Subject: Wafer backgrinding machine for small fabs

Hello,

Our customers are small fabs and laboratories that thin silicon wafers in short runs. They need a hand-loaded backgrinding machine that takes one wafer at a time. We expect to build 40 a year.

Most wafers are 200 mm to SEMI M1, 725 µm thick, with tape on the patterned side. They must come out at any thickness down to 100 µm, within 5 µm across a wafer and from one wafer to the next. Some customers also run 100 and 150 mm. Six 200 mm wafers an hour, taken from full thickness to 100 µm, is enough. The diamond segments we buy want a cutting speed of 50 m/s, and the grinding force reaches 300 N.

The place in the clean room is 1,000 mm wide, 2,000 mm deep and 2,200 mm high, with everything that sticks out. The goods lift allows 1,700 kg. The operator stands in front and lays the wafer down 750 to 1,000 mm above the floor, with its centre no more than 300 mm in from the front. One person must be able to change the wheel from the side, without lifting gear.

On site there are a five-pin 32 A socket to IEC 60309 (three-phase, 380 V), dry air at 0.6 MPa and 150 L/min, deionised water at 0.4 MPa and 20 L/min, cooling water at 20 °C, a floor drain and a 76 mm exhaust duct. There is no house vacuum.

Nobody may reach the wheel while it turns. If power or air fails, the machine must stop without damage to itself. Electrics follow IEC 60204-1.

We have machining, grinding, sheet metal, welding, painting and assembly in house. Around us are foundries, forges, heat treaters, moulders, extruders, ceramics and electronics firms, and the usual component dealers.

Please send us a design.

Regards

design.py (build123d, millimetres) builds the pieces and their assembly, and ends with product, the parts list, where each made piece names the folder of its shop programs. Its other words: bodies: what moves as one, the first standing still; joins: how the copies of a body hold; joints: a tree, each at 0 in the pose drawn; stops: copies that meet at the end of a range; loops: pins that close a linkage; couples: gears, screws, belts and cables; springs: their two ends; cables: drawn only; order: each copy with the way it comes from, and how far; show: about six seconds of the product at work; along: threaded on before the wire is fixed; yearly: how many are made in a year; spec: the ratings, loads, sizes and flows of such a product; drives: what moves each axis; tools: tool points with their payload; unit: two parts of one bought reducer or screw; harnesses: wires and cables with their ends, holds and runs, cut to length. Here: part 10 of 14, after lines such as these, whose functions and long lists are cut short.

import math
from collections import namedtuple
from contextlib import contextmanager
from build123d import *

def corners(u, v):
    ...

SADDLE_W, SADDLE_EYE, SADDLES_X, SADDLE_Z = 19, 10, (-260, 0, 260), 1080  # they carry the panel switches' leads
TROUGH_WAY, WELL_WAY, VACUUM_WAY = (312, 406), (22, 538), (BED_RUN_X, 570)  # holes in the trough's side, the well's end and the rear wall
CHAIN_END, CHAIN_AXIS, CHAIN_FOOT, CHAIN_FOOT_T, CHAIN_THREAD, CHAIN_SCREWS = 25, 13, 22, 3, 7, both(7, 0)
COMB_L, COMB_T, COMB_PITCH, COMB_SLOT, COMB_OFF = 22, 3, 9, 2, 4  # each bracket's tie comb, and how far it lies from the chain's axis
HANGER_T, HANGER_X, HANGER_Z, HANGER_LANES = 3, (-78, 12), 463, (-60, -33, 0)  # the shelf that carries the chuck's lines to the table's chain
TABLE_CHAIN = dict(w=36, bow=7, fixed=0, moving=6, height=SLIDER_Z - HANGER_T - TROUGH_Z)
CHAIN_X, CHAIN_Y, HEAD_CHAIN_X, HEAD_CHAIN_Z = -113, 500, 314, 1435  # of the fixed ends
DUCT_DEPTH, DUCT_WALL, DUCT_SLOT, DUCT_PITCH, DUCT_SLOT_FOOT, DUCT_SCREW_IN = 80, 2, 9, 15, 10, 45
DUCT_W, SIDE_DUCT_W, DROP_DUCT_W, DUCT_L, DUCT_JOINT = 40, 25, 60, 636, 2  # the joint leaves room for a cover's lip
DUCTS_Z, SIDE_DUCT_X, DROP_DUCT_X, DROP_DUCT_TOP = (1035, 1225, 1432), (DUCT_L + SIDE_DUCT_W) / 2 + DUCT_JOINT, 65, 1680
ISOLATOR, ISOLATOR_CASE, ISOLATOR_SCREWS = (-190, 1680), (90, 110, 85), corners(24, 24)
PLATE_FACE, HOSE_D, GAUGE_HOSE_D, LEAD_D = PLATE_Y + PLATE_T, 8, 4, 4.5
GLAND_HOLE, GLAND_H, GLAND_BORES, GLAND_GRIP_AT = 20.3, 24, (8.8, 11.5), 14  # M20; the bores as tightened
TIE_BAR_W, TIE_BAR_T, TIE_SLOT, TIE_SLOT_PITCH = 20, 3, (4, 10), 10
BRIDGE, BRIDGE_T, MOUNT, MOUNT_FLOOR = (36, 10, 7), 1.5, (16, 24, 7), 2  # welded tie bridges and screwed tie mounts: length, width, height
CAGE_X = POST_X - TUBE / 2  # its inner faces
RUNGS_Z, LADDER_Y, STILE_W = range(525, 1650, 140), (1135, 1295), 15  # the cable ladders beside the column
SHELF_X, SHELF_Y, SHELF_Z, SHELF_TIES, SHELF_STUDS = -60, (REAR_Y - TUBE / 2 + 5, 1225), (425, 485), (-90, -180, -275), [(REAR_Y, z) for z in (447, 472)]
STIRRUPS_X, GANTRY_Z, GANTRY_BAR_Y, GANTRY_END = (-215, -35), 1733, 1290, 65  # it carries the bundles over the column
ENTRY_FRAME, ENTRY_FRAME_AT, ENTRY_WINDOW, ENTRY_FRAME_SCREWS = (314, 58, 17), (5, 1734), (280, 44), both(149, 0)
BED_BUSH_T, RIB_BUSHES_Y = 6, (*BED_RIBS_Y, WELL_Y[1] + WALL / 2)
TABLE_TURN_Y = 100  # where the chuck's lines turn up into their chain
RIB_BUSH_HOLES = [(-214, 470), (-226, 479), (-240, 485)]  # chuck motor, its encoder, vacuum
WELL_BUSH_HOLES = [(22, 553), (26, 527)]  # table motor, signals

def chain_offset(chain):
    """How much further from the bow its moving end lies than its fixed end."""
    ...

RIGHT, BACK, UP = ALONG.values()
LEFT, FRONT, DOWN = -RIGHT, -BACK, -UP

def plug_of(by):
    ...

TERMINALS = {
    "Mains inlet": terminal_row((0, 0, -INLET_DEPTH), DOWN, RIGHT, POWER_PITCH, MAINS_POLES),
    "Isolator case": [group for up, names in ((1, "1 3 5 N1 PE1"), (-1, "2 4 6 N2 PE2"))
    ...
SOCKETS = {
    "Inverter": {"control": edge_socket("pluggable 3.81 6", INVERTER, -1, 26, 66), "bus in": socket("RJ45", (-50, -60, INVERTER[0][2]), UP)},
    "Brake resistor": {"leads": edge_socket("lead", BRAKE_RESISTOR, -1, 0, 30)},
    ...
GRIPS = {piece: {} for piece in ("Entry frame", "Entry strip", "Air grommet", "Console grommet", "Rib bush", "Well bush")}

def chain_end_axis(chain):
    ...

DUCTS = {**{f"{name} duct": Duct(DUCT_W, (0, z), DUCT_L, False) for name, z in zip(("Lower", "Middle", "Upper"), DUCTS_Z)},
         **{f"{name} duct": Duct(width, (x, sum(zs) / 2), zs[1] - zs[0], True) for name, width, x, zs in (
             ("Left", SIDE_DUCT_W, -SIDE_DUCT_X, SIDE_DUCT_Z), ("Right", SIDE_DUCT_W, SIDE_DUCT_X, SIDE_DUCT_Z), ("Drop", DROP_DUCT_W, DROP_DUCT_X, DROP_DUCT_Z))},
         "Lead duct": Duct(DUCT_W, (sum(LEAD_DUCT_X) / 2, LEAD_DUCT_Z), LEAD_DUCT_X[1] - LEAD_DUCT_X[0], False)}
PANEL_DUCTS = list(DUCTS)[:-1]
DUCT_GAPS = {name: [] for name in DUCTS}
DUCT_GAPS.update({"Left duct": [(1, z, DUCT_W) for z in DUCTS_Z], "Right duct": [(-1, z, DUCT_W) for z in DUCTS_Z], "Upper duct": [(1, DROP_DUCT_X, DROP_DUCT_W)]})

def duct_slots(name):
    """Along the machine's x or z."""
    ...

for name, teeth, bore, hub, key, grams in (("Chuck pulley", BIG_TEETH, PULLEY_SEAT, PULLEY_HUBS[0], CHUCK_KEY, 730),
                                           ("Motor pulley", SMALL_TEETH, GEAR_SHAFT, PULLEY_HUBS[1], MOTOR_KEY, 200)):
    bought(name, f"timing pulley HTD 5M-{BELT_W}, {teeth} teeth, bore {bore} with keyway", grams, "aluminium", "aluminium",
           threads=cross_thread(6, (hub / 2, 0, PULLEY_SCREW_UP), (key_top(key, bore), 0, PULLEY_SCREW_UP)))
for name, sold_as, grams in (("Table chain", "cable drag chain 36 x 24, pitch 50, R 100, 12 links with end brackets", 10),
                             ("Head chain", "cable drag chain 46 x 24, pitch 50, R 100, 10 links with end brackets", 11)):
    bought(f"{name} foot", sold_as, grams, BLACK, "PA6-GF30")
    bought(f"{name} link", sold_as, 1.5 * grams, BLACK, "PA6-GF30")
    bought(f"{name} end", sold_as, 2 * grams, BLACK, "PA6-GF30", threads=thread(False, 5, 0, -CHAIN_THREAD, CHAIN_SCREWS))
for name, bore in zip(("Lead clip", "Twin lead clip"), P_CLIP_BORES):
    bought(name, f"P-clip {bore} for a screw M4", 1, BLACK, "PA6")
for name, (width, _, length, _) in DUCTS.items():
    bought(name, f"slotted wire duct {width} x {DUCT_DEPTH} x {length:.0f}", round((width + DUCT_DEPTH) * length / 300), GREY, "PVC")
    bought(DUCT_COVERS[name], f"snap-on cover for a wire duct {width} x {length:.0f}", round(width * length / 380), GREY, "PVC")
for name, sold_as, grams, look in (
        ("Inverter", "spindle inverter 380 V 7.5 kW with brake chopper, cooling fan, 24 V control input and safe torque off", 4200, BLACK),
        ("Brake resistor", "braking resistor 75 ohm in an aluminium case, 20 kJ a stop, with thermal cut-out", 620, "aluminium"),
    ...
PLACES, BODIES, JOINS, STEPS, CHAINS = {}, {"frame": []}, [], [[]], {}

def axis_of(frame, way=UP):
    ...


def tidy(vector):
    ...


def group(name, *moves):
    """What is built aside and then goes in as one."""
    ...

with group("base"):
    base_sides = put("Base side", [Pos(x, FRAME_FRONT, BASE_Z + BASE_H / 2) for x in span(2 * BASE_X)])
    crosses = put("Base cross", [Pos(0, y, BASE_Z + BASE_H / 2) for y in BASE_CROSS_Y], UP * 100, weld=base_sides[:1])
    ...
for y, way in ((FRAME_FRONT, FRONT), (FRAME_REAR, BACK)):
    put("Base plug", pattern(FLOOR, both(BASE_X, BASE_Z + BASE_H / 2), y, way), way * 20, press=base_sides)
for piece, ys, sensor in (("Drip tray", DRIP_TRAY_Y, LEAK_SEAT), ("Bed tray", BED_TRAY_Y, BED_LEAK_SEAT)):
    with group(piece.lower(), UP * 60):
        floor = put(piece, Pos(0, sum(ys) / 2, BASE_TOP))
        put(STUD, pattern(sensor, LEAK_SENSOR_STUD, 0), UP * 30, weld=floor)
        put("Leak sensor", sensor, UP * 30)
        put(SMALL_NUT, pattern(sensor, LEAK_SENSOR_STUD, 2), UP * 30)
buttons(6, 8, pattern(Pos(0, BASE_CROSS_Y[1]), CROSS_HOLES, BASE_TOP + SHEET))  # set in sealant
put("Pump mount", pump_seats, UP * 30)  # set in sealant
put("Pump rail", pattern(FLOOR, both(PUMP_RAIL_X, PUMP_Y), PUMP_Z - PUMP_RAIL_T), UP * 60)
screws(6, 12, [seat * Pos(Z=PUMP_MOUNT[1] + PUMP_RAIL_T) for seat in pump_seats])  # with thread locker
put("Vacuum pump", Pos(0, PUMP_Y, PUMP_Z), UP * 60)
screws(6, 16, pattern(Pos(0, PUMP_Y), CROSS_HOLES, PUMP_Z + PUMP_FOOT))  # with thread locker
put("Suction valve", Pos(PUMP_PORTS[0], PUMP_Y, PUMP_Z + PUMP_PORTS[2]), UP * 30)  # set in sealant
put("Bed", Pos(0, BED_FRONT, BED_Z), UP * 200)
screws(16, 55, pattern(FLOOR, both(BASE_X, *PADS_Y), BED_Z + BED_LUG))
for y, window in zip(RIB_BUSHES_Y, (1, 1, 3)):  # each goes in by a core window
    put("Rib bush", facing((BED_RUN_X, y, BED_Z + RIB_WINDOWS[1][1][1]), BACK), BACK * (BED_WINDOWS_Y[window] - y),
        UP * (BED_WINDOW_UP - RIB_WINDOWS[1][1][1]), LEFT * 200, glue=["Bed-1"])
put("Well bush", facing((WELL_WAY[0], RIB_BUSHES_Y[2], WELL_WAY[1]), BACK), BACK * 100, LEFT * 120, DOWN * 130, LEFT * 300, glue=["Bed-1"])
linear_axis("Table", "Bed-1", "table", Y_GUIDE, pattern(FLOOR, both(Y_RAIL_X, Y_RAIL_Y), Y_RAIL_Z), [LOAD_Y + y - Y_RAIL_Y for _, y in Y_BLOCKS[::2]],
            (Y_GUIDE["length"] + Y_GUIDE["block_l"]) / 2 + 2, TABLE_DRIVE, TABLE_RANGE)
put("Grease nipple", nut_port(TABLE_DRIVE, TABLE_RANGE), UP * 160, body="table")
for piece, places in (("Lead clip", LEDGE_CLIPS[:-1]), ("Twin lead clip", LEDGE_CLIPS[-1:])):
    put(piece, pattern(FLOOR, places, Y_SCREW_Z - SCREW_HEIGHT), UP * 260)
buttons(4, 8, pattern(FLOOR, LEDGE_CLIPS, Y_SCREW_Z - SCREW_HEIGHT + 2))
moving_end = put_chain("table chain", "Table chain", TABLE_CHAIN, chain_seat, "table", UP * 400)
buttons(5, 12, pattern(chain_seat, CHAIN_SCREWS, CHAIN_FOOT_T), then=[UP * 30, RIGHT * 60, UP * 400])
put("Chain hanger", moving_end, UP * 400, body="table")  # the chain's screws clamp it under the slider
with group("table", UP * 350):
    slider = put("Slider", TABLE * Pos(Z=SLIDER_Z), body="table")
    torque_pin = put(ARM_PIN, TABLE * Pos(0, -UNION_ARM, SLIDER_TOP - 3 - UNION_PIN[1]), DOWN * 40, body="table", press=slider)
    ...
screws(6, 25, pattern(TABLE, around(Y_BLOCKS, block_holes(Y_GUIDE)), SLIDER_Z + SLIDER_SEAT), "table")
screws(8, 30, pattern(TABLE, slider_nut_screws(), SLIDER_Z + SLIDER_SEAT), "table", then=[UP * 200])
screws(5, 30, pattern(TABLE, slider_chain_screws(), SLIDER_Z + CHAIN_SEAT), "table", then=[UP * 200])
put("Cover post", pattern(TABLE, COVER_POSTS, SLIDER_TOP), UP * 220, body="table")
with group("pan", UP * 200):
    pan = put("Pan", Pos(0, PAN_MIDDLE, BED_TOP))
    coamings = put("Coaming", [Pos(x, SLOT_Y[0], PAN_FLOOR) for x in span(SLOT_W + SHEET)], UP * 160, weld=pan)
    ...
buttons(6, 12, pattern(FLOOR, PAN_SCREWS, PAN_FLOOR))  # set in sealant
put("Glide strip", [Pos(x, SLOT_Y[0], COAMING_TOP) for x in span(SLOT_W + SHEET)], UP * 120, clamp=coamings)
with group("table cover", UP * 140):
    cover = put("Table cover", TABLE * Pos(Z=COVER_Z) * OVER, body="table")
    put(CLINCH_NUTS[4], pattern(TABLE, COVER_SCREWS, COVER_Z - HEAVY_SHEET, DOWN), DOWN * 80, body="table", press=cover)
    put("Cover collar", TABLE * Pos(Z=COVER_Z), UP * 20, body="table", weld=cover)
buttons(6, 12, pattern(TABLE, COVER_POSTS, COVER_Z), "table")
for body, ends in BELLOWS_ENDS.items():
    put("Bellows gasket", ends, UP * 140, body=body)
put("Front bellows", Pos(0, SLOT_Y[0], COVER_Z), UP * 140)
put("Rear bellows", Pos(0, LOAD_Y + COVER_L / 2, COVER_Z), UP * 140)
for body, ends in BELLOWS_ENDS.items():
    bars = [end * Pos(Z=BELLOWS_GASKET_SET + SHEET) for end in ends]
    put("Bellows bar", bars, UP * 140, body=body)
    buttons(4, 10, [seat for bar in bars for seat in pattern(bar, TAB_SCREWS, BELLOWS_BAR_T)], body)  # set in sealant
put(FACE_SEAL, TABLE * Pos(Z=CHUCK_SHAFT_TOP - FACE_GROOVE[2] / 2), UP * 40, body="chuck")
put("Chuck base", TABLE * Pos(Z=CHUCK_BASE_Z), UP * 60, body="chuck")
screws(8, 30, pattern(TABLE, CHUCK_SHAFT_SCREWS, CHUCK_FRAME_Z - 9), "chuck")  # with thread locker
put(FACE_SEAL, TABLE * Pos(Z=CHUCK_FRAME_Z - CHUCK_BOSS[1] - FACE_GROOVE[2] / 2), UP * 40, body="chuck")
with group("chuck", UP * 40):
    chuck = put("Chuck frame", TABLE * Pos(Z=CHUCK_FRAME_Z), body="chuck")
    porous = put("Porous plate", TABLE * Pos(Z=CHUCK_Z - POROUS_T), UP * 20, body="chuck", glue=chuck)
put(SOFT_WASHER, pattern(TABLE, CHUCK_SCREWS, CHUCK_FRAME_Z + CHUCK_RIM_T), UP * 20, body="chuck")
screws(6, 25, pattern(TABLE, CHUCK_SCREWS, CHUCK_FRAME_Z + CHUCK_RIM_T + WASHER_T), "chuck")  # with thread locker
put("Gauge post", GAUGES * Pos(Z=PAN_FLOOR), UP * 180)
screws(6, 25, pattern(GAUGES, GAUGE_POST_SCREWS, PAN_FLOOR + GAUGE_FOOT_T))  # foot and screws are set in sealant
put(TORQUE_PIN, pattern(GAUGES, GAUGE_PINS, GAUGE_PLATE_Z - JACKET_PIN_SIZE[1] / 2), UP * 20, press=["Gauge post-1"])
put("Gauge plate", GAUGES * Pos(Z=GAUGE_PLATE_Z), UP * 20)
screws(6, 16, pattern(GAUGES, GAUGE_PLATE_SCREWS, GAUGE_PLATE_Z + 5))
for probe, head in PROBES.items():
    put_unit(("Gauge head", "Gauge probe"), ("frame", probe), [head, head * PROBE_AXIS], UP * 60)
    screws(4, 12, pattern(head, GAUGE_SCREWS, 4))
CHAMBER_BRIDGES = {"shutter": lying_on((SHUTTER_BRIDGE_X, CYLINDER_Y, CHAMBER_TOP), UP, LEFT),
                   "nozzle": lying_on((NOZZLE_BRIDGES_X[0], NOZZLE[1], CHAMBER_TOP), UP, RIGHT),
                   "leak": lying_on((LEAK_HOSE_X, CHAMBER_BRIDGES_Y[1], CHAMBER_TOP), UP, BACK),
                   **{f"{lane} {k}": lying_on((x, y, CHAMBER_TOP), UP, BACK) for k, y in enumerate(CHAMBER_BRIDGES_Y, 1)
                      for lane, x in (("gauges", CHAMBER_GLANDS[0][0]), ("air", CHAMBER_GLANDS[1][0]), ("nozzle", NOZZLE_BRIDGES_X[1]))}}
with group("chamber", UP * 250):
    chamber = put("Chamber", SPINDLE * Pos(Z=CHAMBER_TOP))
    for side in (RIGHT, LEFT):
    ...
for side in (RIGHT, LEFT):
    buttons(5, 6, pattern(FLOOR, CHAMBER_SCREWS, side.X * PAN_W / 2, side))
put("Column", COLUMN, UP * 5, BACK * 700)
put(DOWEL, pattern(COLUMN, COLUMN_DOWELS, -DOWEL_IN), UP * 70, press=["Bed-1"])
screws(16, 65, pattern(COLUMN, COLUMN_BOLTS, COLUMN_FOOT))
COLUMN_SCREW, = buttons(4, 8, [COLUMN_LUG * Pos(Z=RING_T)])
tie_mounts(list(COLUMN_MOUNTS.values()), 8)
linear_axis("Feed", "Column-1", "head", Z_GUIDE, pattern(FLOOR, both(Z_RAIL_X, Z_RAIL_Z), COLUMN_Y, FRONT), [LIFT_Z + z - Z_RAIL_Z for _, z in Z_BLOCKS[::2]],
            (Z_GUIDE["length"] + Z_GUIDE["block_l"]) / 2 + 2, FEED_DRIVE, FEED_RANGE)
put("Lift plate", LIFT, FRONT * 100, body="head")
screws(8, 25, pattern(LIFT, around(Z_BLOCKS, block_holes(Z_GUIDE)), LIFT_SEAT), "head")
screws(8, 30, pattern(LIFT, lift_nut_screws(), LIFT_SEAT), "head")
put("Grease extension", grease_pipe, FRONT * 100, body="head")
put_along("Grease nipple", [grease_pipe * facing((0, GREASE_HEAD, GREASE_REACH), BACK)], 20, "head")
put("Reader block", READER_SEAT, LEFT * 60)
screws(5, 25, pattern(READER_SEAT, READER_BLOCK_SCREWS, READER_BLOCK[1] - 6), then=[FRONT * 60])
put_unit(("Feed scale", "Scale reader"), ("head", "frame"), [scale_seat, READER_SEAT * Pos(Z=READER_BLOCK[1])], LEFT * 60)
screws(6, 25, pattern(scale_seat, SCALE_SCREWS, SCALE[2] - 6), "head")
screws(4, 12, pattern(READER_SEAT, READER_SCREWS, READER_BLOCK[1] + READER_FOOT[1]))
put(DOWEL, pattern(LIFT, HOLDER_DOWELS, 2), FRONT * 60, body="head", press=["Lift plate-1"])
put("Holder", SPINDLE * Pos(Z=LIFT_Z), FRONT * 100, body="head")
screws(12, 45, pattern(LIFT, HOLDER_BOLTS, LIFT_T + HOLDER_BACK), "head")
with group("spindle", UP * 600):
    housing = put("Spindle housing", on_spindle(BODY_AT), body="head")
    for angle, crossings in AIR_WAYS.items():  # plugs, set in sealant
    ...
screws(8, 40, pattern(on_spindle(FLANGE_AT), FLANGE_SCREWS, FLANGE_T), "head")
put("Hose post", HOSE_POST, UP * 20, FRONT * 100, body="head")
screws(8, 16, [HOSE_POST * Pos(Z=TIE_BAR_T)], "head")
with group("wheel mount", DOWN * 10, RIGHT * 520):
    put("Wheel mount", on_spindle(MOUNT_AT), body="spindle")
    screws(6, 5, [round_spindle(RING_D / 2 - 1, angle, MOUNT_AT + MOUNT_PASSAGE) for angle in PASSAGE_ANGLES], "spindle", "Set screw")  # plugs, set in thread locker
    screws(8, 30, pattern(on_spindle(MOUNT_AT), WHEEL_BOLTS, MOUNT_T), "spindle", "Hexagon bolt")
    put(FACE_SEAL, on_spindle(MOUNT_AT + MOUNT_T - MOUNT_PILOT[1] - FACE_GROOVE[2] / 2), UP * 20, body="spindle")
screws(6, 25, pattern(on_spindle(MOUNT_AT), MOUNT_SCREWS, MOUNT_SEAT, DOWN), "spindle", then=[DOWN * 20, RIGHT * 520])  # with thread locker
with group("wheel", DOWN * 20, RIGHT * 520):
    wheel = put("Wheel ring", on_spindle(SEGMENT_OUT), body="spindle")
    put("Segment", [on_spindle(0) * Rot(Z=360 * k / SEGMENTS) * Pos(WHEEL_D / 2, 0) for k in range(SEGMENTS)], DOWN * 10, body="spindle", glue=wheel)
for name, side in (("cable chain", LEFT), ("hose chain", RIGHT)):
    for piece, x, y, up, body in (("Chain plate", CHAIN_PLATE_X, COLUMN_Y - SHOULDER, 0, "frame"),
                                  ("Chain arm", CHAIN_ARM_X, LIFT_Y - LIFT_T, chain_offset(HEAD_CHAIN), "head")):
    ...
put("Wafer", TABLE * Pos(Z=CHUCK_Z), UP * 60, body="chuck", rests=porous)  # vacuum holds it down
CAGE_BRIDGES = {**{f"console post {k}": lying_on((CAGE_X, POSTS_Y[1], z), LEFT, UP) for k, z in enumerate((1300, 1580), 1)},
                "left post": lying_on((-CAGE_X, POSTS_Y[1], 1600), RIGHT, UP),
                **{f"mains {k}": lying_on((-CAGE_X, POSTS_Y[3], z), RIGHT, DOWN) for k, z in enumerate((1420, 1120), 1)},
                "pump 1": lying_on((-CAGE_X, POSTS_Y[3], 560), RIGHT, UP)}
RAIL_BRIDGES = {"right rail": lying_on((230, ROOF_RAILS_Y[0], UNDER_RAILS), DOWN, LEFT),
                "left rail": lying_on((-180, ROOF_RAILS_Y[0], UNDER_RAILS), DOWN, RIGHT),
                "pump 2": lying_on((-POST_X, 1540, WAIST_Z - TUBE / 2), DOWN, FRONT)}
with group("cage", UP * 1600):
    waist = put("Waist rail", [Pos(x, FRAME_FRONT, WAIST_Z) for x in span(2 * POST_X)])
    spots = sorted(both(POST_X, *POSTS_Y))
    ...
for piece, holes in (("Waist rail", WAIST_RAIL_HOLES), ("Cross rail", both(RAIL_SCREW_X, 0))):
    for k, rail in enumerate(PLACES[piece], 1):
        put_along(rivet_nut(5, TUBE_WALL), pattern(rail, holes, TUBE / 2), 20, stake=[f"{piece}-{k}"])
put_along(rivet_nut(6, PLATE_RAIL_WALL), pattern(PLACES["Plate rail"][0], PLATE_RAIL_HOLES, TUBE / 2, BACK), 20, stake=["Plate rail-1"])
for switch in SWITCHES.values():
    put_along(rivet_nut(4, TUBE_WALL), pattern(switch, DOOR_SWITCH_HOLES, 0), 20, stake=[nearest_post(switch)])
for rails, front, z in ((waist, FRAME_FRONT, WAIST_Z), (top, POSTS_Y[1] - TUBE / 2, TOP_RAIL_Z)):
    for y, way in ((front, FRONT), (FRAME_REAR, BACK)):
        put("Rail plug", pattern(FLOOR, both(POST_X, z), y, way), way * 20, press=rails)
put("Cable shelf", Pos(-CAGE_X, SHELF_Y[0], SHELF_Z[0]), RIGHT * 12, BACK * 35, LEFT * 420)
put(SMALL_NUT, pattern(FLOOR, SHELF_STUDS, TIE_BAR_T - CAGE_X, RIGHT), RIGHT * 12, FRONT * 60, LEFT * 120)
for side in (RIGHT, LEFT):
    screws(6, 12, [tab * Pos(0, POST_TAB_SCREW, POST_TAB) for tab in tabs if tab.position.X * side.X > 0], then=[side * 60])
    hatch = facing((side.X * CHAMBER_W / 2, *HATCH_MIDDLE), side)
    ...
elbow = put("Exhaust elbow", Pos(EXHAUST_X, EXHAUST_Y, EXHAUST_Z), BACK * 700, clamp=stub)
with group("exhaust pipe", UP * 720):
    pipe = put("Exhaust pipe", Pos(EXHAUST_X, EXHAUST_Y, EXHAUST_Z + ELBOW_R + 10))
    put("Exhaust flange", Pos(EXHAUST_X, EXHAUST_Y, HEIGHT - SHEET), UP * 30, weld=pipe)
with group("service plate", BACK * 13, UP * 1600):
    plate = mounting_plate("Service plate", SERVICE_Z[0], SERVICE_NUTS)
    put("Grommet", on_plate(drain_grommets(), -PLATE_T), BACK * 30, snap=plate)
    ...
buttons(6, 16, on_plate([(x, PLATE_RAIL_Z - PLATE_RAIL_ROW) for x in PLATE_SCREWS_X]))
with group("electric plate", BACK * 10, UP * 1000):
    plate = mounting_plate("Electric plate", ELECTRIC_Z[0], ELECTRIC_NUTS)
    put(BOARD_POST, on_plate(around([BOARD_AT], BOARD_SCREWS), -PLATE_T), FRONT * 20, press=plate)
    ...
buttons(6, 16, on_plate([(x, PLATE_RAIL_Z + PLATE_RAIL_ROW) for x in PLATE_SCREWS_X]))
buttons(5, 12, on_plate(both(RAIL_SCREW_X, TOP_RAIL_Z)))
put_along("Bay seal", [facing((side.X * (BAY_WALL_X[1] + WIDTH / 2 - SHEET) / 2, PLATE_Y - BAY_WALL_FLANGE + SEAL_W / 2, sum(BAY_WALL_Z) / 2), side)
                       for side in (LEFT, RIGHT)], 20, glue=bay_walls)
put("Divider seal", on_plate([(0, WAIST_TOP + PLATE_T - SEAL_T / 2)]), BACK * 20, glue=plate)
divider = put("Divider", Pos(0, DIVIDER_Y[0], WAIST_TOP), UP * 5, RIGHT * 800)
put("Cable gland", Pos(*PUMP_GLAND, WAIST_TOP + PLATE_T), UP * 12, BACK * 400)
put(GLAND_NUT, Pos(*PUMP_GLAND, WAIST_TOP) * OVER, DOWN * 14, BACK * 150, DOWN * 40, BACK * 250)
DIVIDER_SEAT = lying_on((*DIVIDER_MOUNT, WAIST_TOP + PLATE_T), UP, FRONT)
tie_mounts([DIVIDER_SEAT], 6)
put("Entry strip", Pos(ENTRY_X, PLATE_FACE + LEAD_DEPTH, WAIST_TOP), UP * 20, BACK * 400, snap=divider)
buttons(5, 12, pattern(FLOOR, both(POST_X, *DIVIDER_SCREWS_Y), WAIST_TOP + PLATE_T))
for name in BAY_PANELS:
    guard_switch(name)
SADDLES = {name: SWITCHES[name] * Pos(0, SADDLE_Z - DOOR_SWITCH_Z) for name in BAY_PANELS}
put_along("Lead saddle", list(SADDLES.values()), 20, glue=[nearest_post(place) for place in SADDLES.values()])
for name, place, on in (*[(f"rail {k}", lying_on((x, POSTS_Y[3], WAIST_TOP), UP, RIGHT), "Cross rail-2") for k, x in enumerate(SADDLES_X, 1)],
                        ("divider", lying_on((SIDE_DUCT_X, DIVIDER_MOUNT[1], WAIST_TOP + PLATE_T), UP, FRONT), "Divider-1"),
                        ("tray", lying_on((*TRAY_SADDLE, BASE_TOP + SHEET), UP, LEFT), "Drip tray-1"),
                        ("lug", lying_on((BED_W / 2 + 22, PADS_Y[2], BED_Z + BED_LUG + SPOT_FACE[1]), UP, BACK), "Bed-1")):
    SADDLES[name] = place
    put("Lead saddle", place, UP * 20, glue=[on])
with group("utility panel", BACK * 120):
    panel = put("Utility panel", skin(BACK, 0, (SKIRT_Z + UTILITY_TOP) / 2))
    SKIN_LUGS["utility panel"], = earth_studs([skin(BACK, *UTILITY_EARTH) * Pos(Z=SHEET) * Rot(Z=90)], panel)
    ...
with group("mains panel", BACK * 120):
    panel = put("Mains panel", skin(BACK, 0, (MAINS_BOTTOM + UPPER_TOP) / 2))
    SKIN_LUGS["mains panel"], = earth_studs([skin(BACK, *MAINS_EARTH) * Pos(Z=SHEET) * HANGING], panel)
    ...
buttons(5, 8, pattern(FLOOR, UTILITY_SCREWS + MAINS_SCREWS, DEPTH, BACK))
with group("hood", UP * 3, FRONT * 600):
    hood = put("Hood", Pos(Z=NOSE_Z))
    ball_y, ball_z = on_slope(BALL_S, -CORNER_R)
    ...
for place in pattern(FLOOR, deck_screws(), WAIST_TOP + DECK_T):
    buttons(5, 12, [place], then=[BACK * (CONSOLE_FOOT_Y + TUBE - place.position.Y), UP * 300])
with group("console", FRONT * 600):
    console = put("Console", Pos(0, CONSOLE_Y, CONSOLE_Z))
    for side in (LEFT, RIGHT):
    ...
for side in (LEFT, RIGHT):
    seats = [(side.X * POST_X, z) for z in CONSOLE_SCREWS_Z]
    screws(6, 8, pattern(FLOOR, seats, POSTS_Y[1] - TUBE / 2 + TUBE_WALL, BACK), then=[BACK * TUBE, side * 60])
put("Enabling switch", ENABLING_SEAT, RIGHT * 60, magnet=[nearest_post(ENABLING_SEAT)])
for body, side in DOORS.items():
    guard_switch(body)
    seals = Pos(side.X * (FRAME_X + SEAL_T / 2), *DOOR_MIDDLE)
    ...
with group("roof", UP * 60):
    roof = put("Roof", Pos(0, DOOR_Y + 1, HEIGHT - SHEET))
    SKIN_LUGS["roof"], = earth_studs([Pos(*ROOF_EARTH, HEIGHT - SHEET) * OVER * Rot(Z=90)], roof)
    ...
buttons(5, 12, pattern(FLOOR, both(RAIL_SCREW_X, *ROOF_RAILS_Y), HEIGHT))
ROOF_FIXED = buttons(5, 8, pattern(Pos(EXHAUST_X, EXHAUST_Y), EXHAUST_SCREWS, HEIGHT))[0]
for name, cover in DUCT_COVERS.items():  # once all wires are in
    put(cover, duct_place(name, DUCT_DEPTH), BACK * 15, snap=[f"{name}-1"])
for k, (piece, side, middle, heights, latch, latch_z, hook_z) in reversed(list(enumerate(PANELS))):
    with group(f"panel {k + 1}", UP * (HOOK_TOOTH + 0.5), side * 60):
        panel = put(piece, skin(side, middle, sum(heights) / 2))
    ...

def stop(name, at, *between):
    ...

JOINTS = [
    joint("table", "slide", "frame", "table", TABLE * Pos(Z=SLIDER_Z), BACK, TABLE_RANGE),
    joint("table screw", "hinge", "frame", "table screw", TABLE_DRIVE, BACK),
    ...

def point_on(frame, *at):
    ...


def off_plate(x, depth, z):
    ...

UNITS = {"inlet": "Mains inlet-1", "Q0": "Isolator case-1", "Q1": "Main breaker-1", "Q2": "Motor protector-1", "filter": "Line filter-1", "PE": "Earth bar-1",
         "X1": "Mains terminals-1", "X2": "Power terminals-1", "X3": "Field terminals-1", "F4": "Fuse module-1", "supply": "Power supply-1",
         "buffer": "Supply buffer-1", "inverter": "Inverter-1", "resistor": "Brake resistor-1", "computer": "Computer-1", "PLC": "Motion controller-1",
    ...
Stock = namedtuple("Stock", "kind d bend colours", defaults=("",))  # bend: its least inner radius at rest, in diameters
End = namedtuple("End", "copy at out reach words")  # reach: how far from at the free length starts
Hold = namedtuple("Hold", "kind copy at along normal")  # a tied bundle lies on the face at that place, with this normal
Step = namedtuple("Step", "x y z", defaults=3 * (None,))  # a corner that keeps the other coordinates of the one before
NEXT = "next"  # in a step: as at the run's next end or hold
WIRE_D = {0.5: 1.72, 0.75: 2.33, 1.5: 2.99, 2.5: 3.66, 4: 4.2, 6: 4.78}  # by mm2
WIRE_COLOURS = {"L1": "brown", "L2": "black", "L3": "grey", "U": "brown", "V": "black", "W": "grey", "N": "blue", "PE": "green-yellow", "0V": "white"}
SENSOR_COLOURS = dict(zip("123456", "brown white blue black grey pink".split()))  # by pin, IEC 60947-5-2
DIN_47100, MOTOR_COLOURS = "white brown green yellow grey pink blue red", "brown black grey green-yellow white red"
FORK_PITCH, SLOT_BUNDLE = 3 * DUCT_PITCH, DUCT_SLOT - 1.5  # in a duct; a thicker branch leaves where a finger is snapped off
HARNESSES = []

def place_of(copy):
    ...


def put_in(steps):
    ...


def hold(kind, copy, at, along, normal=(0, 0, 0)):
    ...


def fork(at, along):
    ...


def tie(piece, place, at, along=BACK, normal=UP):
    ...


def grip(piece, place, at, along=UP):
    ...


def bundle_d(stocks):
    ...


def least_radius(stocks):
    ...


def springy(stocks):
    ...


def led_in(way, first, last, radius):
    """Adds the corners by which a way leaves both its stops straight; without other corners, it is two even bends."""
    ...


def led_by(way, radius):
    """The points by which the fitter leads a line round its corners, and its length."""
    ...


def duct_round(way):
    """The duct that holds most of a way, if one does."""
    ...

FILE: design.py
class Harness:
    """It is laid after one step. What it meets on pieces that come later is plugged or tied after a second step."""

    def __init__(self, name, after, finished=None):
        self.name, self.after, self.finished = name, after, finished
        self.ends, self.runs, self.lines, self.wires, self.cables = {}, [], [], [], []
        HARNESSES.append(self)

    def end(self, name, copy, by, at, out, **words):
        self.ends[name] = End(copy, Vector(*at), out, plug_of(by).length, {"on": copy, "by": by, "at": tidy(at), "out": tidy(out), **words})
        return name

    def pins(self, address):
        """Adds the ends that an address needs, and gives the end and the pin for each of its pins."""
        name, _, pins = address.partition(":")
        unit, _, port_name = name.partition("/")
        name, pins = name.replace("/", " "), pins.split() or [None]
        if name not in self.ends:
            copy = UNITS[unit]
            place, piece = place_of(copy), copy.rsplit("-", 1)[0]
            if not port_name:
                return [self.terminal(unit, piece, place, pin) for pin in pins]
            by, at, out, row = SOCKETS[piece][port_name]
            self.end(name, copy, by, point_on(place, at + out * plug_of(by).collar), axis_of(place, out), row=tidy(axis_of(place, row)))
            if unit == "board":
                self.ends[name] = self.ends[name]._replace(words={"board": copy, "ref": port_name})
        return [(name, pin) for pin in pins]

    def terminal(self, unit, piece, place, pin):
        group = next(group for group in TERMINALS[piece] if pin in group.pins)
        name = f"{unit} {next(iter(group.pins))}"
        used = {**(self.ends[name].words["pins"] if name in self.ends else {}), pin: tidy(point_on(place, group.pins[pin]))}
        middle = sum(map(Vector, used.values()), Vector()) / len(used)
        return self.end(name, UNITS[unit], "ferrule", middle, axis_of(place, group.out), pins=used), pin

    def wire(self, nets, a, b, mm2, amps, colour="blue", kind=""):
        """Single wires; a net's colour goes by its first word."""
        for net, start, end in zip(nets.split(), self.pins(a), self.pins(b), strict=True):
            tint = WIRE_COLOURS.get(net.split(">")[-1].split("_")[0], colour)
            self.wires.append([net, ".".join(start), ".".join(end), " ".join(f"{mm2} mm2 {kind} {tint}".split()), 0 if tint == "green-yellow" else amps])
            self.lines.append((start[0], end[0], Stock("wire", WIRE_D[mm2], 2)))

    def cable(self, stock, a, b, nets="", amps=0):
        """A cable with its cores, or a ready-made cable or a hose. Amps are those of all cores, or of each."""
        starts, ends, nets = self.pins(a), self.pins(b), nets.split()
        colours = stock.colours.split() or [SENSOR_COLOURS.get(pin) for _, pin in starts]
        cores = [[net, start[1], end[1], colour, amp] for net, start, end, colour, amp in
                 zip(nets, starts, ends, colours, amps if isinstance(amps, tuple) else [amps] * len(nets))]
        self.cables.append({"kind": stock.kind, "d": stock.d, "from": starts[0][0], "to": ends[0][0], **({"cores": cores} if cores else {"amps": amps} if amps else {})})
        self.lines.append((starts[0][0], ends[0][0], stock))

    def run(self, *way, **words):
        stops = [k for k, stop in enumerate(way) if isinstance(stop, (str, Hold))]
        for i, j in zip(stops, stops[1:]):
            a, b = [self.pins(stop)[0][0] if isinstance(stop, str) else stop for stop in (way[i], way[j])]
            self.runs.append((a, list(way[i + 1:j]), b, words))

    def tip(self, name):
        end = self.ends[name]
        return end.at + end.out * end.reach

    def heading(self, stop, leg):
        """The way that a run leaves an end, or a hold on the side of its first leg."""
        along = Vector(stop.along if isinstance(stop, Hold) else self.ends[stop].words.get("along", (0, 0, 0)))
        return along * math.copysign(1, leg.dot(along)) if along.length else self.ends[stop].out

    def without_run(self):
        return [name for name in self.ends if not any(name in (a, b) for a, _, b, _ in self.runs)]

    def duct_of(self, name, ducts):
        """The nearest one that its wires leave toward."""
        tip, out = self.tip(name), self.ends[name].out
        return min((duct for duct in ducts if (DUCTS[duct].middle[1] - tip.Z) * out.Z >= 0), key=lambda duct: abs(DUCTS[duct].middle[1] - tip.Z))

    def in_ducts(self, depth, side, entry=None, ducts=PANEL_DUCTS[:3], apart=()):
        """Joins all ends that have no run yet by a trunk, which lies at that depth and changes ducts by the side duct.
        An entry is a way that comes from outside: its duct, the way, and its fork's x. Ends that are kept apart take the lowest duct."""
        taps = {name: ducts[0] if name in apart else self.duct_of(name, ducts) for name in self.without_run()}
        forks = {}

        def station(duct, x):
            return forks.setdefault(duct, {}).setdefault(x, fork(off_plate(x, depth, DUCTS[duct].middle[1]), RIGHT))

        if entry:
            self.run(*entry[1], station(entry[0], entry[2]), ducted=True)
        for name, duct in taps.items():
            tip, out, z = self.tip(name), self.ends[name].out, DUCTS[duct].middle[1]
            others, stocks = zip(*[(b if a == name else a, stock) for a, b, stock in self.lines if name in (a, b)])
            d, radius, wall = bundle_d(stocks), least_radius(stocks), math.copysign(1, tip.Z - z)
            x = tip.X + out.X * (radius + DUCT_PITCH / 2 + 1)
            slot = DUCT_PITCH * round(x / DUCT_PITCH)
            if d > SLOT_BUNDLE or springy(stocks) or slot not in duct_slots(duct) or not out.X and abs(tip.Z - z) < DUCT_W / 2 + 2 * radius and abs(slot - x) > 1:
                slot = x
                DUCT_GAPS[duct].append((wall, x, d + (14 if springy(stocks) else 4)))
            pulls = [(self.tip(other).X if taps.get(other) == duct else side.X * SIDE_DUCT_X if other in taps else entry[2]) - slot for other in others]
            toward, sink = math.copysign(1, sum(pulls)), abs(tip.Y - PLATE_FACE - depth)
            slant = 2 * radius + sink / 2 if sink > 1 else 0
            needed = [self.tip(other).X for other in taps if taps[other] == duct] + [side.X * max(duct_slots(duct))] * (len({*taps.values()}) > 1)
            room = {way: max(way * x for x in needed) - way * slot for way in (-1, 1)}
            if entry and duct == entry[0] and abs(entry[2] - slot) > radius + 2:  # each branch turns toward the entry's fork
                toward = math.copysign(1, entry[2] - slot)
                reach = min(abs(entry[2] - slot), slant + radius + FORK_PITCH)
                meets, slant = entry[2] if reach < slant + radius + FORK_PITCH else None, slant * (reach > slant + radius)
            else:
                toward, meets = -toward if room[toward] < min(slant + radius + FORK_PITCH, room[-toward]) else toward, None
            meets = meets or toward * FORK_PITCH * math.ceil((toward * slot + slant + radius + 2) / FORK_PITCH)
            jog = [Step(x=slot)] if out.X else []
            if not out.X and abs(slot - x) > 1:  # sideways to its slot
                jog = [Step(z=tip.Z - wall * min(8, (abs(tip.Z - z) - DUCT_W / 2) / 3)), Step(x=slot, z=z + wall * (DUCT_W / 2 + 2))]
            self.run(name, *jog, Step(z=z), *[Step(x=slot + toward * slant, y=NEXT)] * (slant > 0), station(duct, meets), ducted=True)
        last = []
        for duct in [duct for duct in ducts if duct in forks]:
            trunk = [forks[duct][x] for x in sorted(forks[duct], key=lambda x: x * side.X)]
            self.run(*trunk, ducted=True)
            last.append(trunk[-1])
        x = side.X * SIDE_DUCT_X
        if len(last) == 2:
            self.run(last[0], Step(x=x), Step(z=NEXT), last[1], ducted=True)
        elif len(last) == 3:
            meeting = fork(off_plate(x, depth, DUCTS_Z[1] - DUCT_W), UP)
            for start in last:
                self.run(start, Step(x=x), meeting, ducted=True)

    def loads(self):
        """What lies in each run."""
        loads = [[] for _ in self.runs]
        for start, end, stock in self.lines:
            ways, open_stops = {start: []}, [start]
            for stop in open_stops:
                for k, (a, _, b, _) in enumerate(self.runs):
                    other = b if stop == a else a
                    if stop in (a, b) and other not in ways:
                        ways[other] = ways[stop] + [k]
                        open_stops.append(other)
            for k in ways[end]:
                loads[k].append(stock)
        return loads

    def laid_out(self):
        """Each run as its two stops, its whole way, what lies in it, and its words; and where each stop lies."""
        loads, spots, laid = self.loads(), {name: self.tip(name) for name in self.ends}, []
        for stop in {stop: None for a, _, b, _ in self.runs for stop in (a, b) if isinstance(stop, Hold)}:
            d = max(bundle_d(stocks) for (a, _, b, _), stocks in zip(self.runs, loads) if stocks and stop in (a, b))
            spots[stop] = Vector(stop.at) + Vector(stop.normal) * (d / 2 + 0.3)
            if stop.kind == "by" and stop.copy.rsplit("-", 1)[0] in GRIPS:
                x, y, _ = point_on(place_of(stop.copy).inverse(), stop.at)
                GRIPS[stop.copy.rsplit("-", 1)[0]][round(x, 1), round(y, 1)] = math.ceil(2 * d + 0.2) / 2
        for (a, corners, b, words), stocks in zip(self.runs, loads):
            way = [spots[a]]
            for corner in corners:
                way.append(Vector(*[before if now is None else after if now == NEXT else now for before, now, after in zip(way[-1], corner, spots[b])]))
            way.append(spots[b])
            if stocks:
                laid.append((a, led_in(way, self.heading(a, way[1] - way[0]), self.heading(b, way[-2] - way[-1]), least_radius(stocks)), b, stocks, words))
        for stop in [stop for stop in spots if stop not in self.ends and stop.kind == "fork"]:  # a fork of two runs is none
            pair = [entry for entry in laid if stop in (entry[0], entry[2])]
            if len(pair) == 2:
                (a, first, stocks, words), (b, second, _, _) = [(a, way, *rest) if b == stop else (b, way[::-1], *rest) for a, way, b, *rest in pair]
                laid = [entry for entry in laid if entry not in pair] + [(a, first[:-1] + second[-2::-1], b, stocks, words)]
        return laid, spots

    def words(self):
        laid, spots = self.laid_out()
        order, names, holds, runs = put_in(STEPS[0]), {name: name for name in self.ends}, {}, []

        def later(copy):
            return {"after": self.finished} if self.finished and copy and order.index(copy) > order.index(self.after) else {}

        for a, way, b, stocks, words in laid:
            for stop in (a, b):
                if stop not in names:
                    names[stop] = f"{stop.copy.rsplit('-', 1)[0].split()[-1] if stop.copy else 'fork'} {len(holds) + 1}"
                    holds[names[stop]] = {**({stop.kind: stop.copy} if stop.copy else {}), "at": tidy(spots[stop]), "along": list(stop.along), **later(stop.copy)}
            words = dict(words)
            if words.pop("ducted", False):  # trunks and springy cables rest in their duct; the other branches are bent by hand
                duct = duct_round(way) if springy(stocks) or isinstance(a, Hold) and isinstance(b, Hold) else None
                words.update({"in": duct} if duct else {}, dressed=True)
            points, length = led_by(way, words.pop("radius", (1.2 if words.get("dressed") else 2) * least_radius(stocks)))
            length = 0 if words.get("dressed") else math.ceil(length)
            runs.append({"via": [names[a], length, *map(tidy, [] if words.get("chain") else points), names[b]], **words})
        kinds = [end.words.get("by") for end in self.ends.values()]
        for end in self.ends.values():
            if kinds.count(end.words.get("by")) > 1 and end.words.get("by", "")[:2] in ("M8", "M1"):
                end.words["keyed"] = "a printed sleeve that names its socket"
        return {"name": self.name, "after": self.after, "ends": {name: {**end.words, **later(end.copy)} for name, end in self.ends.items()},
                "holds": holds, "runs": runs, "wires": self.wires, "cables": self.cables}


# Holds
def bridge(name):
    place = {**CAGE_BRIDGES, **RAIL_BRIDGES, "screen": SCREEN_BRIDGE}[name]
    return tie("Tie bridge", place, UP * BRIDGE[2])


def on_chamber(name):
    return tie("Chamber bridge", CHAMBER_BRIDGES[name], UP * BRIDGE[2])


def mount(place):
    return tie("Tie mount", place, (0, MOUNT[1] / 2 - 4.5, MOUNT[2]))


def saddle(name):
    return grip("Lead saddle", SADDLES[name], UP * SADDLE_EYE, BACK)


def rungs(side, lane, first, last):
    """The ties from one rung of a ladder to another."""
    way = 1 if last >= first else -1
    return [hold("tie", f"Cable ladder-{1 + (side == RIGHT)}", (side.X * (CAGE_X - TIE_BAR_T), lane, RUNGS_Z[k]), UP, -side) for k in range(first, last + way, way)]


def on_shelf(k, lane):
    return hold("tie", "Cable shelf-1", (SHELF_TIES[k], lane, SHELF_Z[0] + TIE_BAR_T), RIGHT, UP)


def on_gantry(x, y, normal):
    return hold("tie", "Cable gantry-1", (x, y, GANTRY_Z + TIE_BAR_T * (normal == UP)), BACK if y == GANTRY_BAR_Y else RIGHT, normal)


def in_frame(x, z):
    return hold("by", "Entry frame-1", off_plate(x, ENTRY_FRAME[2] / 2, z), BACK)


def in_well(k):
    return hold("by", "Well bush-1", (WELL_BUSH_HOLES[k][0], RIB_BUSHES_Y[2], WELL_BUSH_HOLES[k][1]), BACK)


def in_gland(k):
    return grip("Cable gland", PLACES["Cable gland"][k], UP * GLAND_GRIP_AT)

def through_chain(harness, name, piece, x):
    """A line lies loose in its lane, and is tied to the comb at each end. Gives the moving tie and the fixed one."""
    sizes, _, foot, pins = CHAINS[name]
    right, back = (x - foot.position.X) * axis_of(foot, RIGHT).X, -(CHAIN_FOOT + COMB_L + COMB_T) / 2
    end = foot * Pos(0, -chain_offset(sizes), sizes["height"])
    ties = (tie(f"{piece} end", end, (right, back, chain_end_axis(sizes) + COMB_OFF), BACK, DOWN),
            tie(f"{piece} foot", foot, (right, back, CHAIN_AXIS - COMB_OFF)))
    harness.run(ties[0], *[point_on(pin, right, 0, 0) for pin in reversed(pins)], ties[1], chain=True)
    return ties


def from_table(harness, start, k):
    """From under the slider: over the hanger, round into the chain, through the trough's side and through the ribs. Gives the last bush."""
    x, z = RIB_BUSH_HOLES[k]
    moving, fixed = through_chain(harness, "table chain", "Table chain", CHAIN_X + COMB_PITCH * (k - 1))
    hanger = hold("tie", "Chain hanger-1", (HANGER_LANES[k], CHAIN_Y - chain_offset(TABLE_CHAIN), HANGER_Z + HANGER_T), BACK, UP)
    bushes = [hold("by", f"Rib bush-{n}", (x, y, z), BACK) for n, y in enumerate(RIB_BUSHES_Y, 1)]
    harness.run(start, *[Step(z=NEXT)] * (k == 2), hanger, Step(y=TABLE_TURN_Y - 8 * k), Step(x=NEXT, z=NEXT), moving)
    harness.run(fixed, Step(y=TROUGH_WAY[0] + 10 * (1 - k)), Step(x=NEXT, z=NEXT), *bushes)
    return bushes[-1]


# ---------------------------------------------------------------- Wiring
# 380 V, three phases, 20 A, in 6 mm2 as far as each branch breaker: inlet, isolator Q0, main breaker Q1, line filter, terminals X2, contactors K1 and K2 in series.
#   All but the pump and its cable lies in the electric bay, behind key-locked panels, on finger-safe terminals. Colours as in IEC 60204-1.
#   Spindle motor 12 A: inverter, screened cable with the thermistor's pair. The braking resistor takes the spindle's 12 kJ and stops it within 3 s.
#     If the mains fails, the 24 V buffer's contact starts the same stop, and the spindle's own energy keeps the inverter's DC link up.
#     If the air fails, the reservoir floats the shaft for 12 s. If the pump stops, its non-return valve keeps the wafer held.
#   Vacuum pump 1.2 A: motor protector Q2 and contactor K3, ahead of the stop circuit, and a cable from the terminals X1.
# Earth: inlet to its panel and, by X1, to the bar; from the bar one wire to each unit, to 0 V and to the cage; from the cage to the column,
#   both doors, hood, console, roof, utility panel and all nine lift-off panels.
# 220 V, 10 A, after the two contactors: branch breaker F1, three servo drives that draw 8 A in all at work.
#   Their motors: table 2.8 A, chuck 4.8 A, feed 4.8 A: a screened motor cable and an encoder cable each.
#   The feed's drive closes its loop on the scale. It lifts the head as soon as its torque or the spindle's current shows 400 N at the wheel.
#     Of the last 10 of its stroke, 5 take up the segments' wear and 5 lead to limit sensor and buffer.
# 24 V, 10 A, ahead of the contactors: branch breaker F2, power supply, buffer, breaker F3, fuse module F4: 8 A in all. Its channels of 2 or 3 A feed
#   1 the control side of all four drives, 2 computer, 3 safety relay, 4 controller, 5 touchscreen, 6 and 7 the fans, 8 interface board, 9 gauge amplifier.
#   The outputs and sensor supplies of relay and controller limit their own current. Without mains the buffer's 2.5 kJ carry all for 13 s; the stop takes 4.
#   The feed's brake, 0.5 A: from its drive's brake output, by two cores of the motor cable. It falls in when that drive's torque is off.
#   Safety relay. Inputs, of two channels with test pulses: stop button, lid lock, two door switches, three panel switches in series, key switch,
#     enabling switch, two speed sensors, the dump valve's two spool switches. Also the contactors' mirror contacts and the buffer's mains-fail contact.
#     Outputs: stop, safe speed and both channels of safe torque off, to the inverter and to the three servo drives; both contactors;
#     the lid lock's solenoid; the dump valve's two coils.
#     Lid or door: the dump valve vents the shutter and all else on the valve terminal; the shutter's end lock holds it up.
#     The drives brake, and lose their torque after 0.5 s (servos) and 4 s (spindle). The contactors stay in.
#     Stop button or bay panel: the same, and after those 4 s both contactors drop. The lid unlocks only when both speed sensors show standstill.
#     Each gives 64 pulses a turn, one in 19 ms at 50 rpm. If they disagree, or are silent while the inverter runs, the spindle stops and the lid stays locked.
#     Set-up, by the key: with the right door open the drives and the air run only while the enabling switch is held, the slides at 2 mm/s and the spindle
#     and chuck at 50 rpm at most. The controller has no part in this circuit.
#   Controller: start button, tower light, four limit sensors, K3's coil, and one bus through all four drives. By way of the terminals X3:
#     cooling valve, the shutter's valve and two reed switches, the separator's level switch and drain, two leak sensors.
#     The table moves only with the shutter up. A leak stops the spindle and shuts all five water valves.
#   Interface board, by way of X3: four water valves and the vacuum valve of 0.2 A, three air valves of 0.04 A, two flow and two pressure switches.
#   Computer: touchscreen. Gauge amplifier: two gauge heads.
LEAD_2, LEAD_3 = Stock("2x0.14 cable", 3.4, 3), Stock("3x0.14 cable", 3.5, 3)
COIL_LEAD, LEAD_4, LEAD_6 = Stock("2x0.25 cable", 4.2, 3, "brown blue"), Stock("4x0.25 cable", 4.8, 3), Stock("6x0.25 cable", 5.6, 3)
SWITCH_LEAD, GUARD_LEAD = Stock("4x0.25 cable", 4.8, 3, DIN_47100), Stock("4x0.14 cable", 4.2, 3)
LOCK_LEAD, SCREEN_LEAD = Stock("6x0.25 cable", 5.6, 3, DIN_47100), Stock("2x0.5 cable", 5, 3, "brown blue")
GAUGE_LEAD, SPEED_LEAD = Stock("4x0.14 screened cable", 4.4, 5), Stock("5x0.14 screened chain cable", 4.8, 5)
ENCODER_CABLE, CHAIN_ENCODER_CABLE = (Stock(f"8x0.14 screened twisted-pair {kind}", 5.4, 5, DIN_47100) for kind in ("cable", "chain cable"))
SERVO_CABLE, CHAIN_SERVO_CABLE = (Stock(f"4x0.75 screened {kind}", 6.9, 5, MOTOR_COLOURS) for kind in ("cable", "chain cable"))
BRAKE_SERVO_CABLE, PUMP_CABLE = Stock("6x0.75 screened cable", 8.1, 5, MOTOR_COLOURS), Stock("4x1.5 cable", 8, 3, MOTOR_COLOURS)
SPINDLE_CABLE = Stock("4x2.5+2x0.5 screened chain cable", 11.1, 5, MOTOR_COLOURS)
PATCH_LEAD, VIDEO_CABLE, USB_CABLE = Stock("Cat6 screened patch cable", 5, 4), Stock("HDMI cable", 5.5, 4), Stock("USB cable", 4.5, 4)
HOSE, THIN_HOSE = Stock("PU hose 8x5", HOSE_D, 3), Stock("PU hose 4x2.5", GAUGE_HOSE_D, 3)
POWER_DEPTH, SENSOR_DEPTH, CONTROL_DEPTH, CONSOLE_DEPTH, FAN_DEPTH = 18, 18, 40, 62, 44  # the layers in the ducts
PANEL_BUILT, TABLE_BUILT, BAY_BUILT = "Field terminals-1", "Cover post-1", "Entry strip-1"
SERVOS = ("table", "chuck", "feed")


def phases(suffix, more=""):
    return " ".join(f"{pole}_{suffix}" for pole in f"L1 L2 L3 {more}".split())


def link(name, nets, a, b, mm2, amps, drop, colour="blue"):
    """Between the lower terminals of two neighbours on a rail."""
    harness = Harness(name, PANEL_BUILT)
    harness.wire(nets, a, b, mm2, amps, colour)
    harness.run(a, Step(z=min(map(harness.tip, harness.ends), key=lambda tip: tip.Z).Z - drop), Step(x=NEXT, y=NEXT), b, dressed=True)


def mains():
    """From the inlet to the isolator, on their panel; then in a sleeve down the rear post to the main breaker."""
    harness = Harness("Mains inlet", "Isolator case-1")
    harness.wire(phases("IN", "N") + " PE", "inlet:L1 L2 L3 N PE", "Q0:1 3 5 N1 PE1", 6, 20)
    harness.run("inlet:L1", Step(y=NEXT), Step(z=ISOLATOR[1] + ISOLATOR_CASE[1] / 2 + 24), Step(x=NEXT), "Q0:1", dressed=True, cover="orange sleeve")
    harness = Harness("Mains feed", "@mains panel")
    harness.wire(phases("Q0"), "Q0:2 4 6", "Q1:2 4 6", 6, 20)
    harness.wire("N_IN PE", "Q0:N2 PE2", "X1:1b 2b", 6, 10)
    last = mount(DIVIDER_SEAT)
    harness.run("Q0:2", Step(z=1560), Step(x=NEXT, y=NEXT, z=1490), bridge("mains 1"), bridge("mains 2"), Step(z=1060), Step(x=NEXT, y=1590, z=NEXT), last,
                dressed=True, cover="sleeve")
    for end in ("Q1:2", "X1:1b"):
        harness.run(last, Step(y=1490), Step(x=NEXT, y=1450), Step(y=NEXT), end, dressed=True)


def power():
    harness = Harness("Power", PANEL_BUILT)
    for nets, a, b, mm2, amps in (
            (phases("Q1"), "Q1:1 3 5", "filter:L1 L2 L3", 6, 20), ("N_IN", "X1:1a", "filter:N", 6, 10),
            (phases("Z1", "N"), "filter:L1o L2o L3o No", "X2:1b 2b 3b 4b", 6, 20), (phases("Z1"), "X2:1a 2a 3a", "K1:1 3 5", 6, 20),
            (phases("K2"), "K2:1 3 5", "X2:9a 10a 11a", 6, 20), (phases("K2"), "X2:12a 13a 14a", "inverter:L1 L2 L3", 6, 12),
            (phases("Z1"), "X2:5b 6b 7b", "Q2:1 3 5", 6, 1.2), ("U_PUMP V_PUMP W_PUMP", "K3:1 3 5", "X1:3a 4a 5a", 1.5, 1.2),
            ("L3_Z1 N_Z1", "X2:7a 8a", "F2:1 3", 6, 1.2), ("L3_F2 N_F2", "F2:2 4", "supply:L N", 1.5, 1.2), ("L1_K2 N_Z1", "X2:9b 8b", "F1:2 4", 6, 8),
            ("L1_F1 N_F1", "F1:1 3", "table drive/mains:1 2", 1.5, 8), ("L1_F1 N_F1", "table drive/mains:1 2", "chuck drive/mains:1 2", 1.5, 6.4),
            ("L1_F1 N_F1", "chuck drive/mains:1 2", "feed drive/mains:1 2", 1.5, 3.2), ("0V>PE", "supply:0", "PE:10", 2.5, 0)):
        harness.wire(nets, a, b, mm2, amps)
    earthed = [("X1:2a", 6), ("X1:6a", 1.5), ("filter:PE", 6), ("inverter:PE", 6), *[(f"{axis} drive/mains:3", 1.5) for axis in SERVOS], ("supply:PE", 1.5)]
    for pin, (unit, mm2) in enumerate(earthed, 2):
        harness.wire("PE", f"PE:{pin}", unit, mm2, 0)
    harness.wire("BRAKE+ BRAKE-", "resistor/leads:1 2", "inverter:B+ B-", 2.5, 6, "white", "silicone")
    harness.wire("BRAKE_HOT1 BRAKE_HOT2", "resistor/leads:3 4", "inverter:B1 B2", 0.5, 0.01, "black", "silicone")
    harness.in_ducts(POWER_DEPTH, LEFT, apart=["filter L1"])  # unfiltered wires stay away from the filtered ones
    link("Contactor link", phases("K1"), "K1:2 4 6", "K2:2 4 6", 6, 20, 17)
    link("Pump link", phases("Q2"), "Q2:2 4 6", "K3:2 4 6", 1.5, 1.2, 12)
    link("Buffer link", "+24V_UPS 0V", "buffer:OUT+ OUT-", "F3:2 4", 2.5, 8, 12)


# The service bay's cables, in the order of their terminals: the unit and its pins, the cable, the nets, amps, and where they go on to
FIELD = [("nozzle valve/coil:4 3", COIL_LEAD, "+24V VALVE_A2", 0.2, "board/J3:3 4"),
         ("wheel flow/plug:1 4", LEAD_2, "+24V SWITCH_B3", 0.01, "board/J5:5 6"),
         ("wheel valve/coil:4 3", COIL_LEAD, "+24V VALVE_A1", 0.2, "board/J3:1 2"),
         ("cooling flow/plug:1 4", LEAD_2, "+24V SWITCH_B4", 0.01, "board/J5:7 8"),
         ("seal valve/coil:4 3", COIL_LEAD, "+24V VALVE_A3", 0.2, "board/J3:5 6"),
         ("vacuum switch/plug:1 4", LEAD_2, "+24V SWITCH_B6", 0.01, "board/J5:11 12"),
         ("air switch/plug:1 4", LEAD_2, "+24V SWITCH_B5", 0.01, "board/J5:9 10"),
         ("valves/valves:1 2 3 4 5 6", LEAD_6, "+24V VALVE_A6 +24V VALVE_B1 +24V VALVE_B2", 0.04, "board/J3:11 12, board/J5:1 2 3 4"),
         ("valves/shutter:5 3 1 2 4", LEAD_6, "SHUTTER 0V +24V_SENSORS SHUTTER_UP SHUTTER_DOWN", 0.04, "PLC:Q14 N10 P6 I12 I13"),
         ("dump/channel 1:1 3 2 4", LEAD_4, "DUMP_1 0V SPOOL_1_T SPOOL_1", 0.1, "relay:Q12 M12 T16 I16"),
         ("dump/channel 2:1 3 2 4", LEAD_4, "DUMP_2 0V SPOOL_2_T SPOOL_2", 0.1, "relay:Q13 M13 T17 I17"),
         ("separator/plug:1 4 2 3", LEAD_4, "+24V_SENSORS LEVEL DRAIN 0V", 0.2, "PLC:P7 I14 Q15 N11"),
         ("rinse valve/coil:4 3", COIL_LEAD, "+24V VALVE_A4", 0.2, "board/J3:7 8"),
         ("vacuum valve/coil:4 3", COIL_LEAD, "+24V VALVE_A5", 0.2, "board/J3:9 10"),
         ("cooling valve/coil:4 3", COIL_LEAD, "COOLING 0V", 0.2, "PLC:Q16 N12"),
         ("bay leak/lead:1 3 4", LEAD_3, "+24V_SENSORS 0V BAY_LEAK", 0.02, "PLC:P8 N13 I15"),
         ("bed leak/lead:1 3 4", LEAD_3, "+24V_SENSORS 0V BED_LEAK", 0.02, "PLC:P9 N14 I16")]


def field_pins(k, side, count):
    return "X3:" + " ".join(f"{k}{side}{n + 1}" for n in range(count))
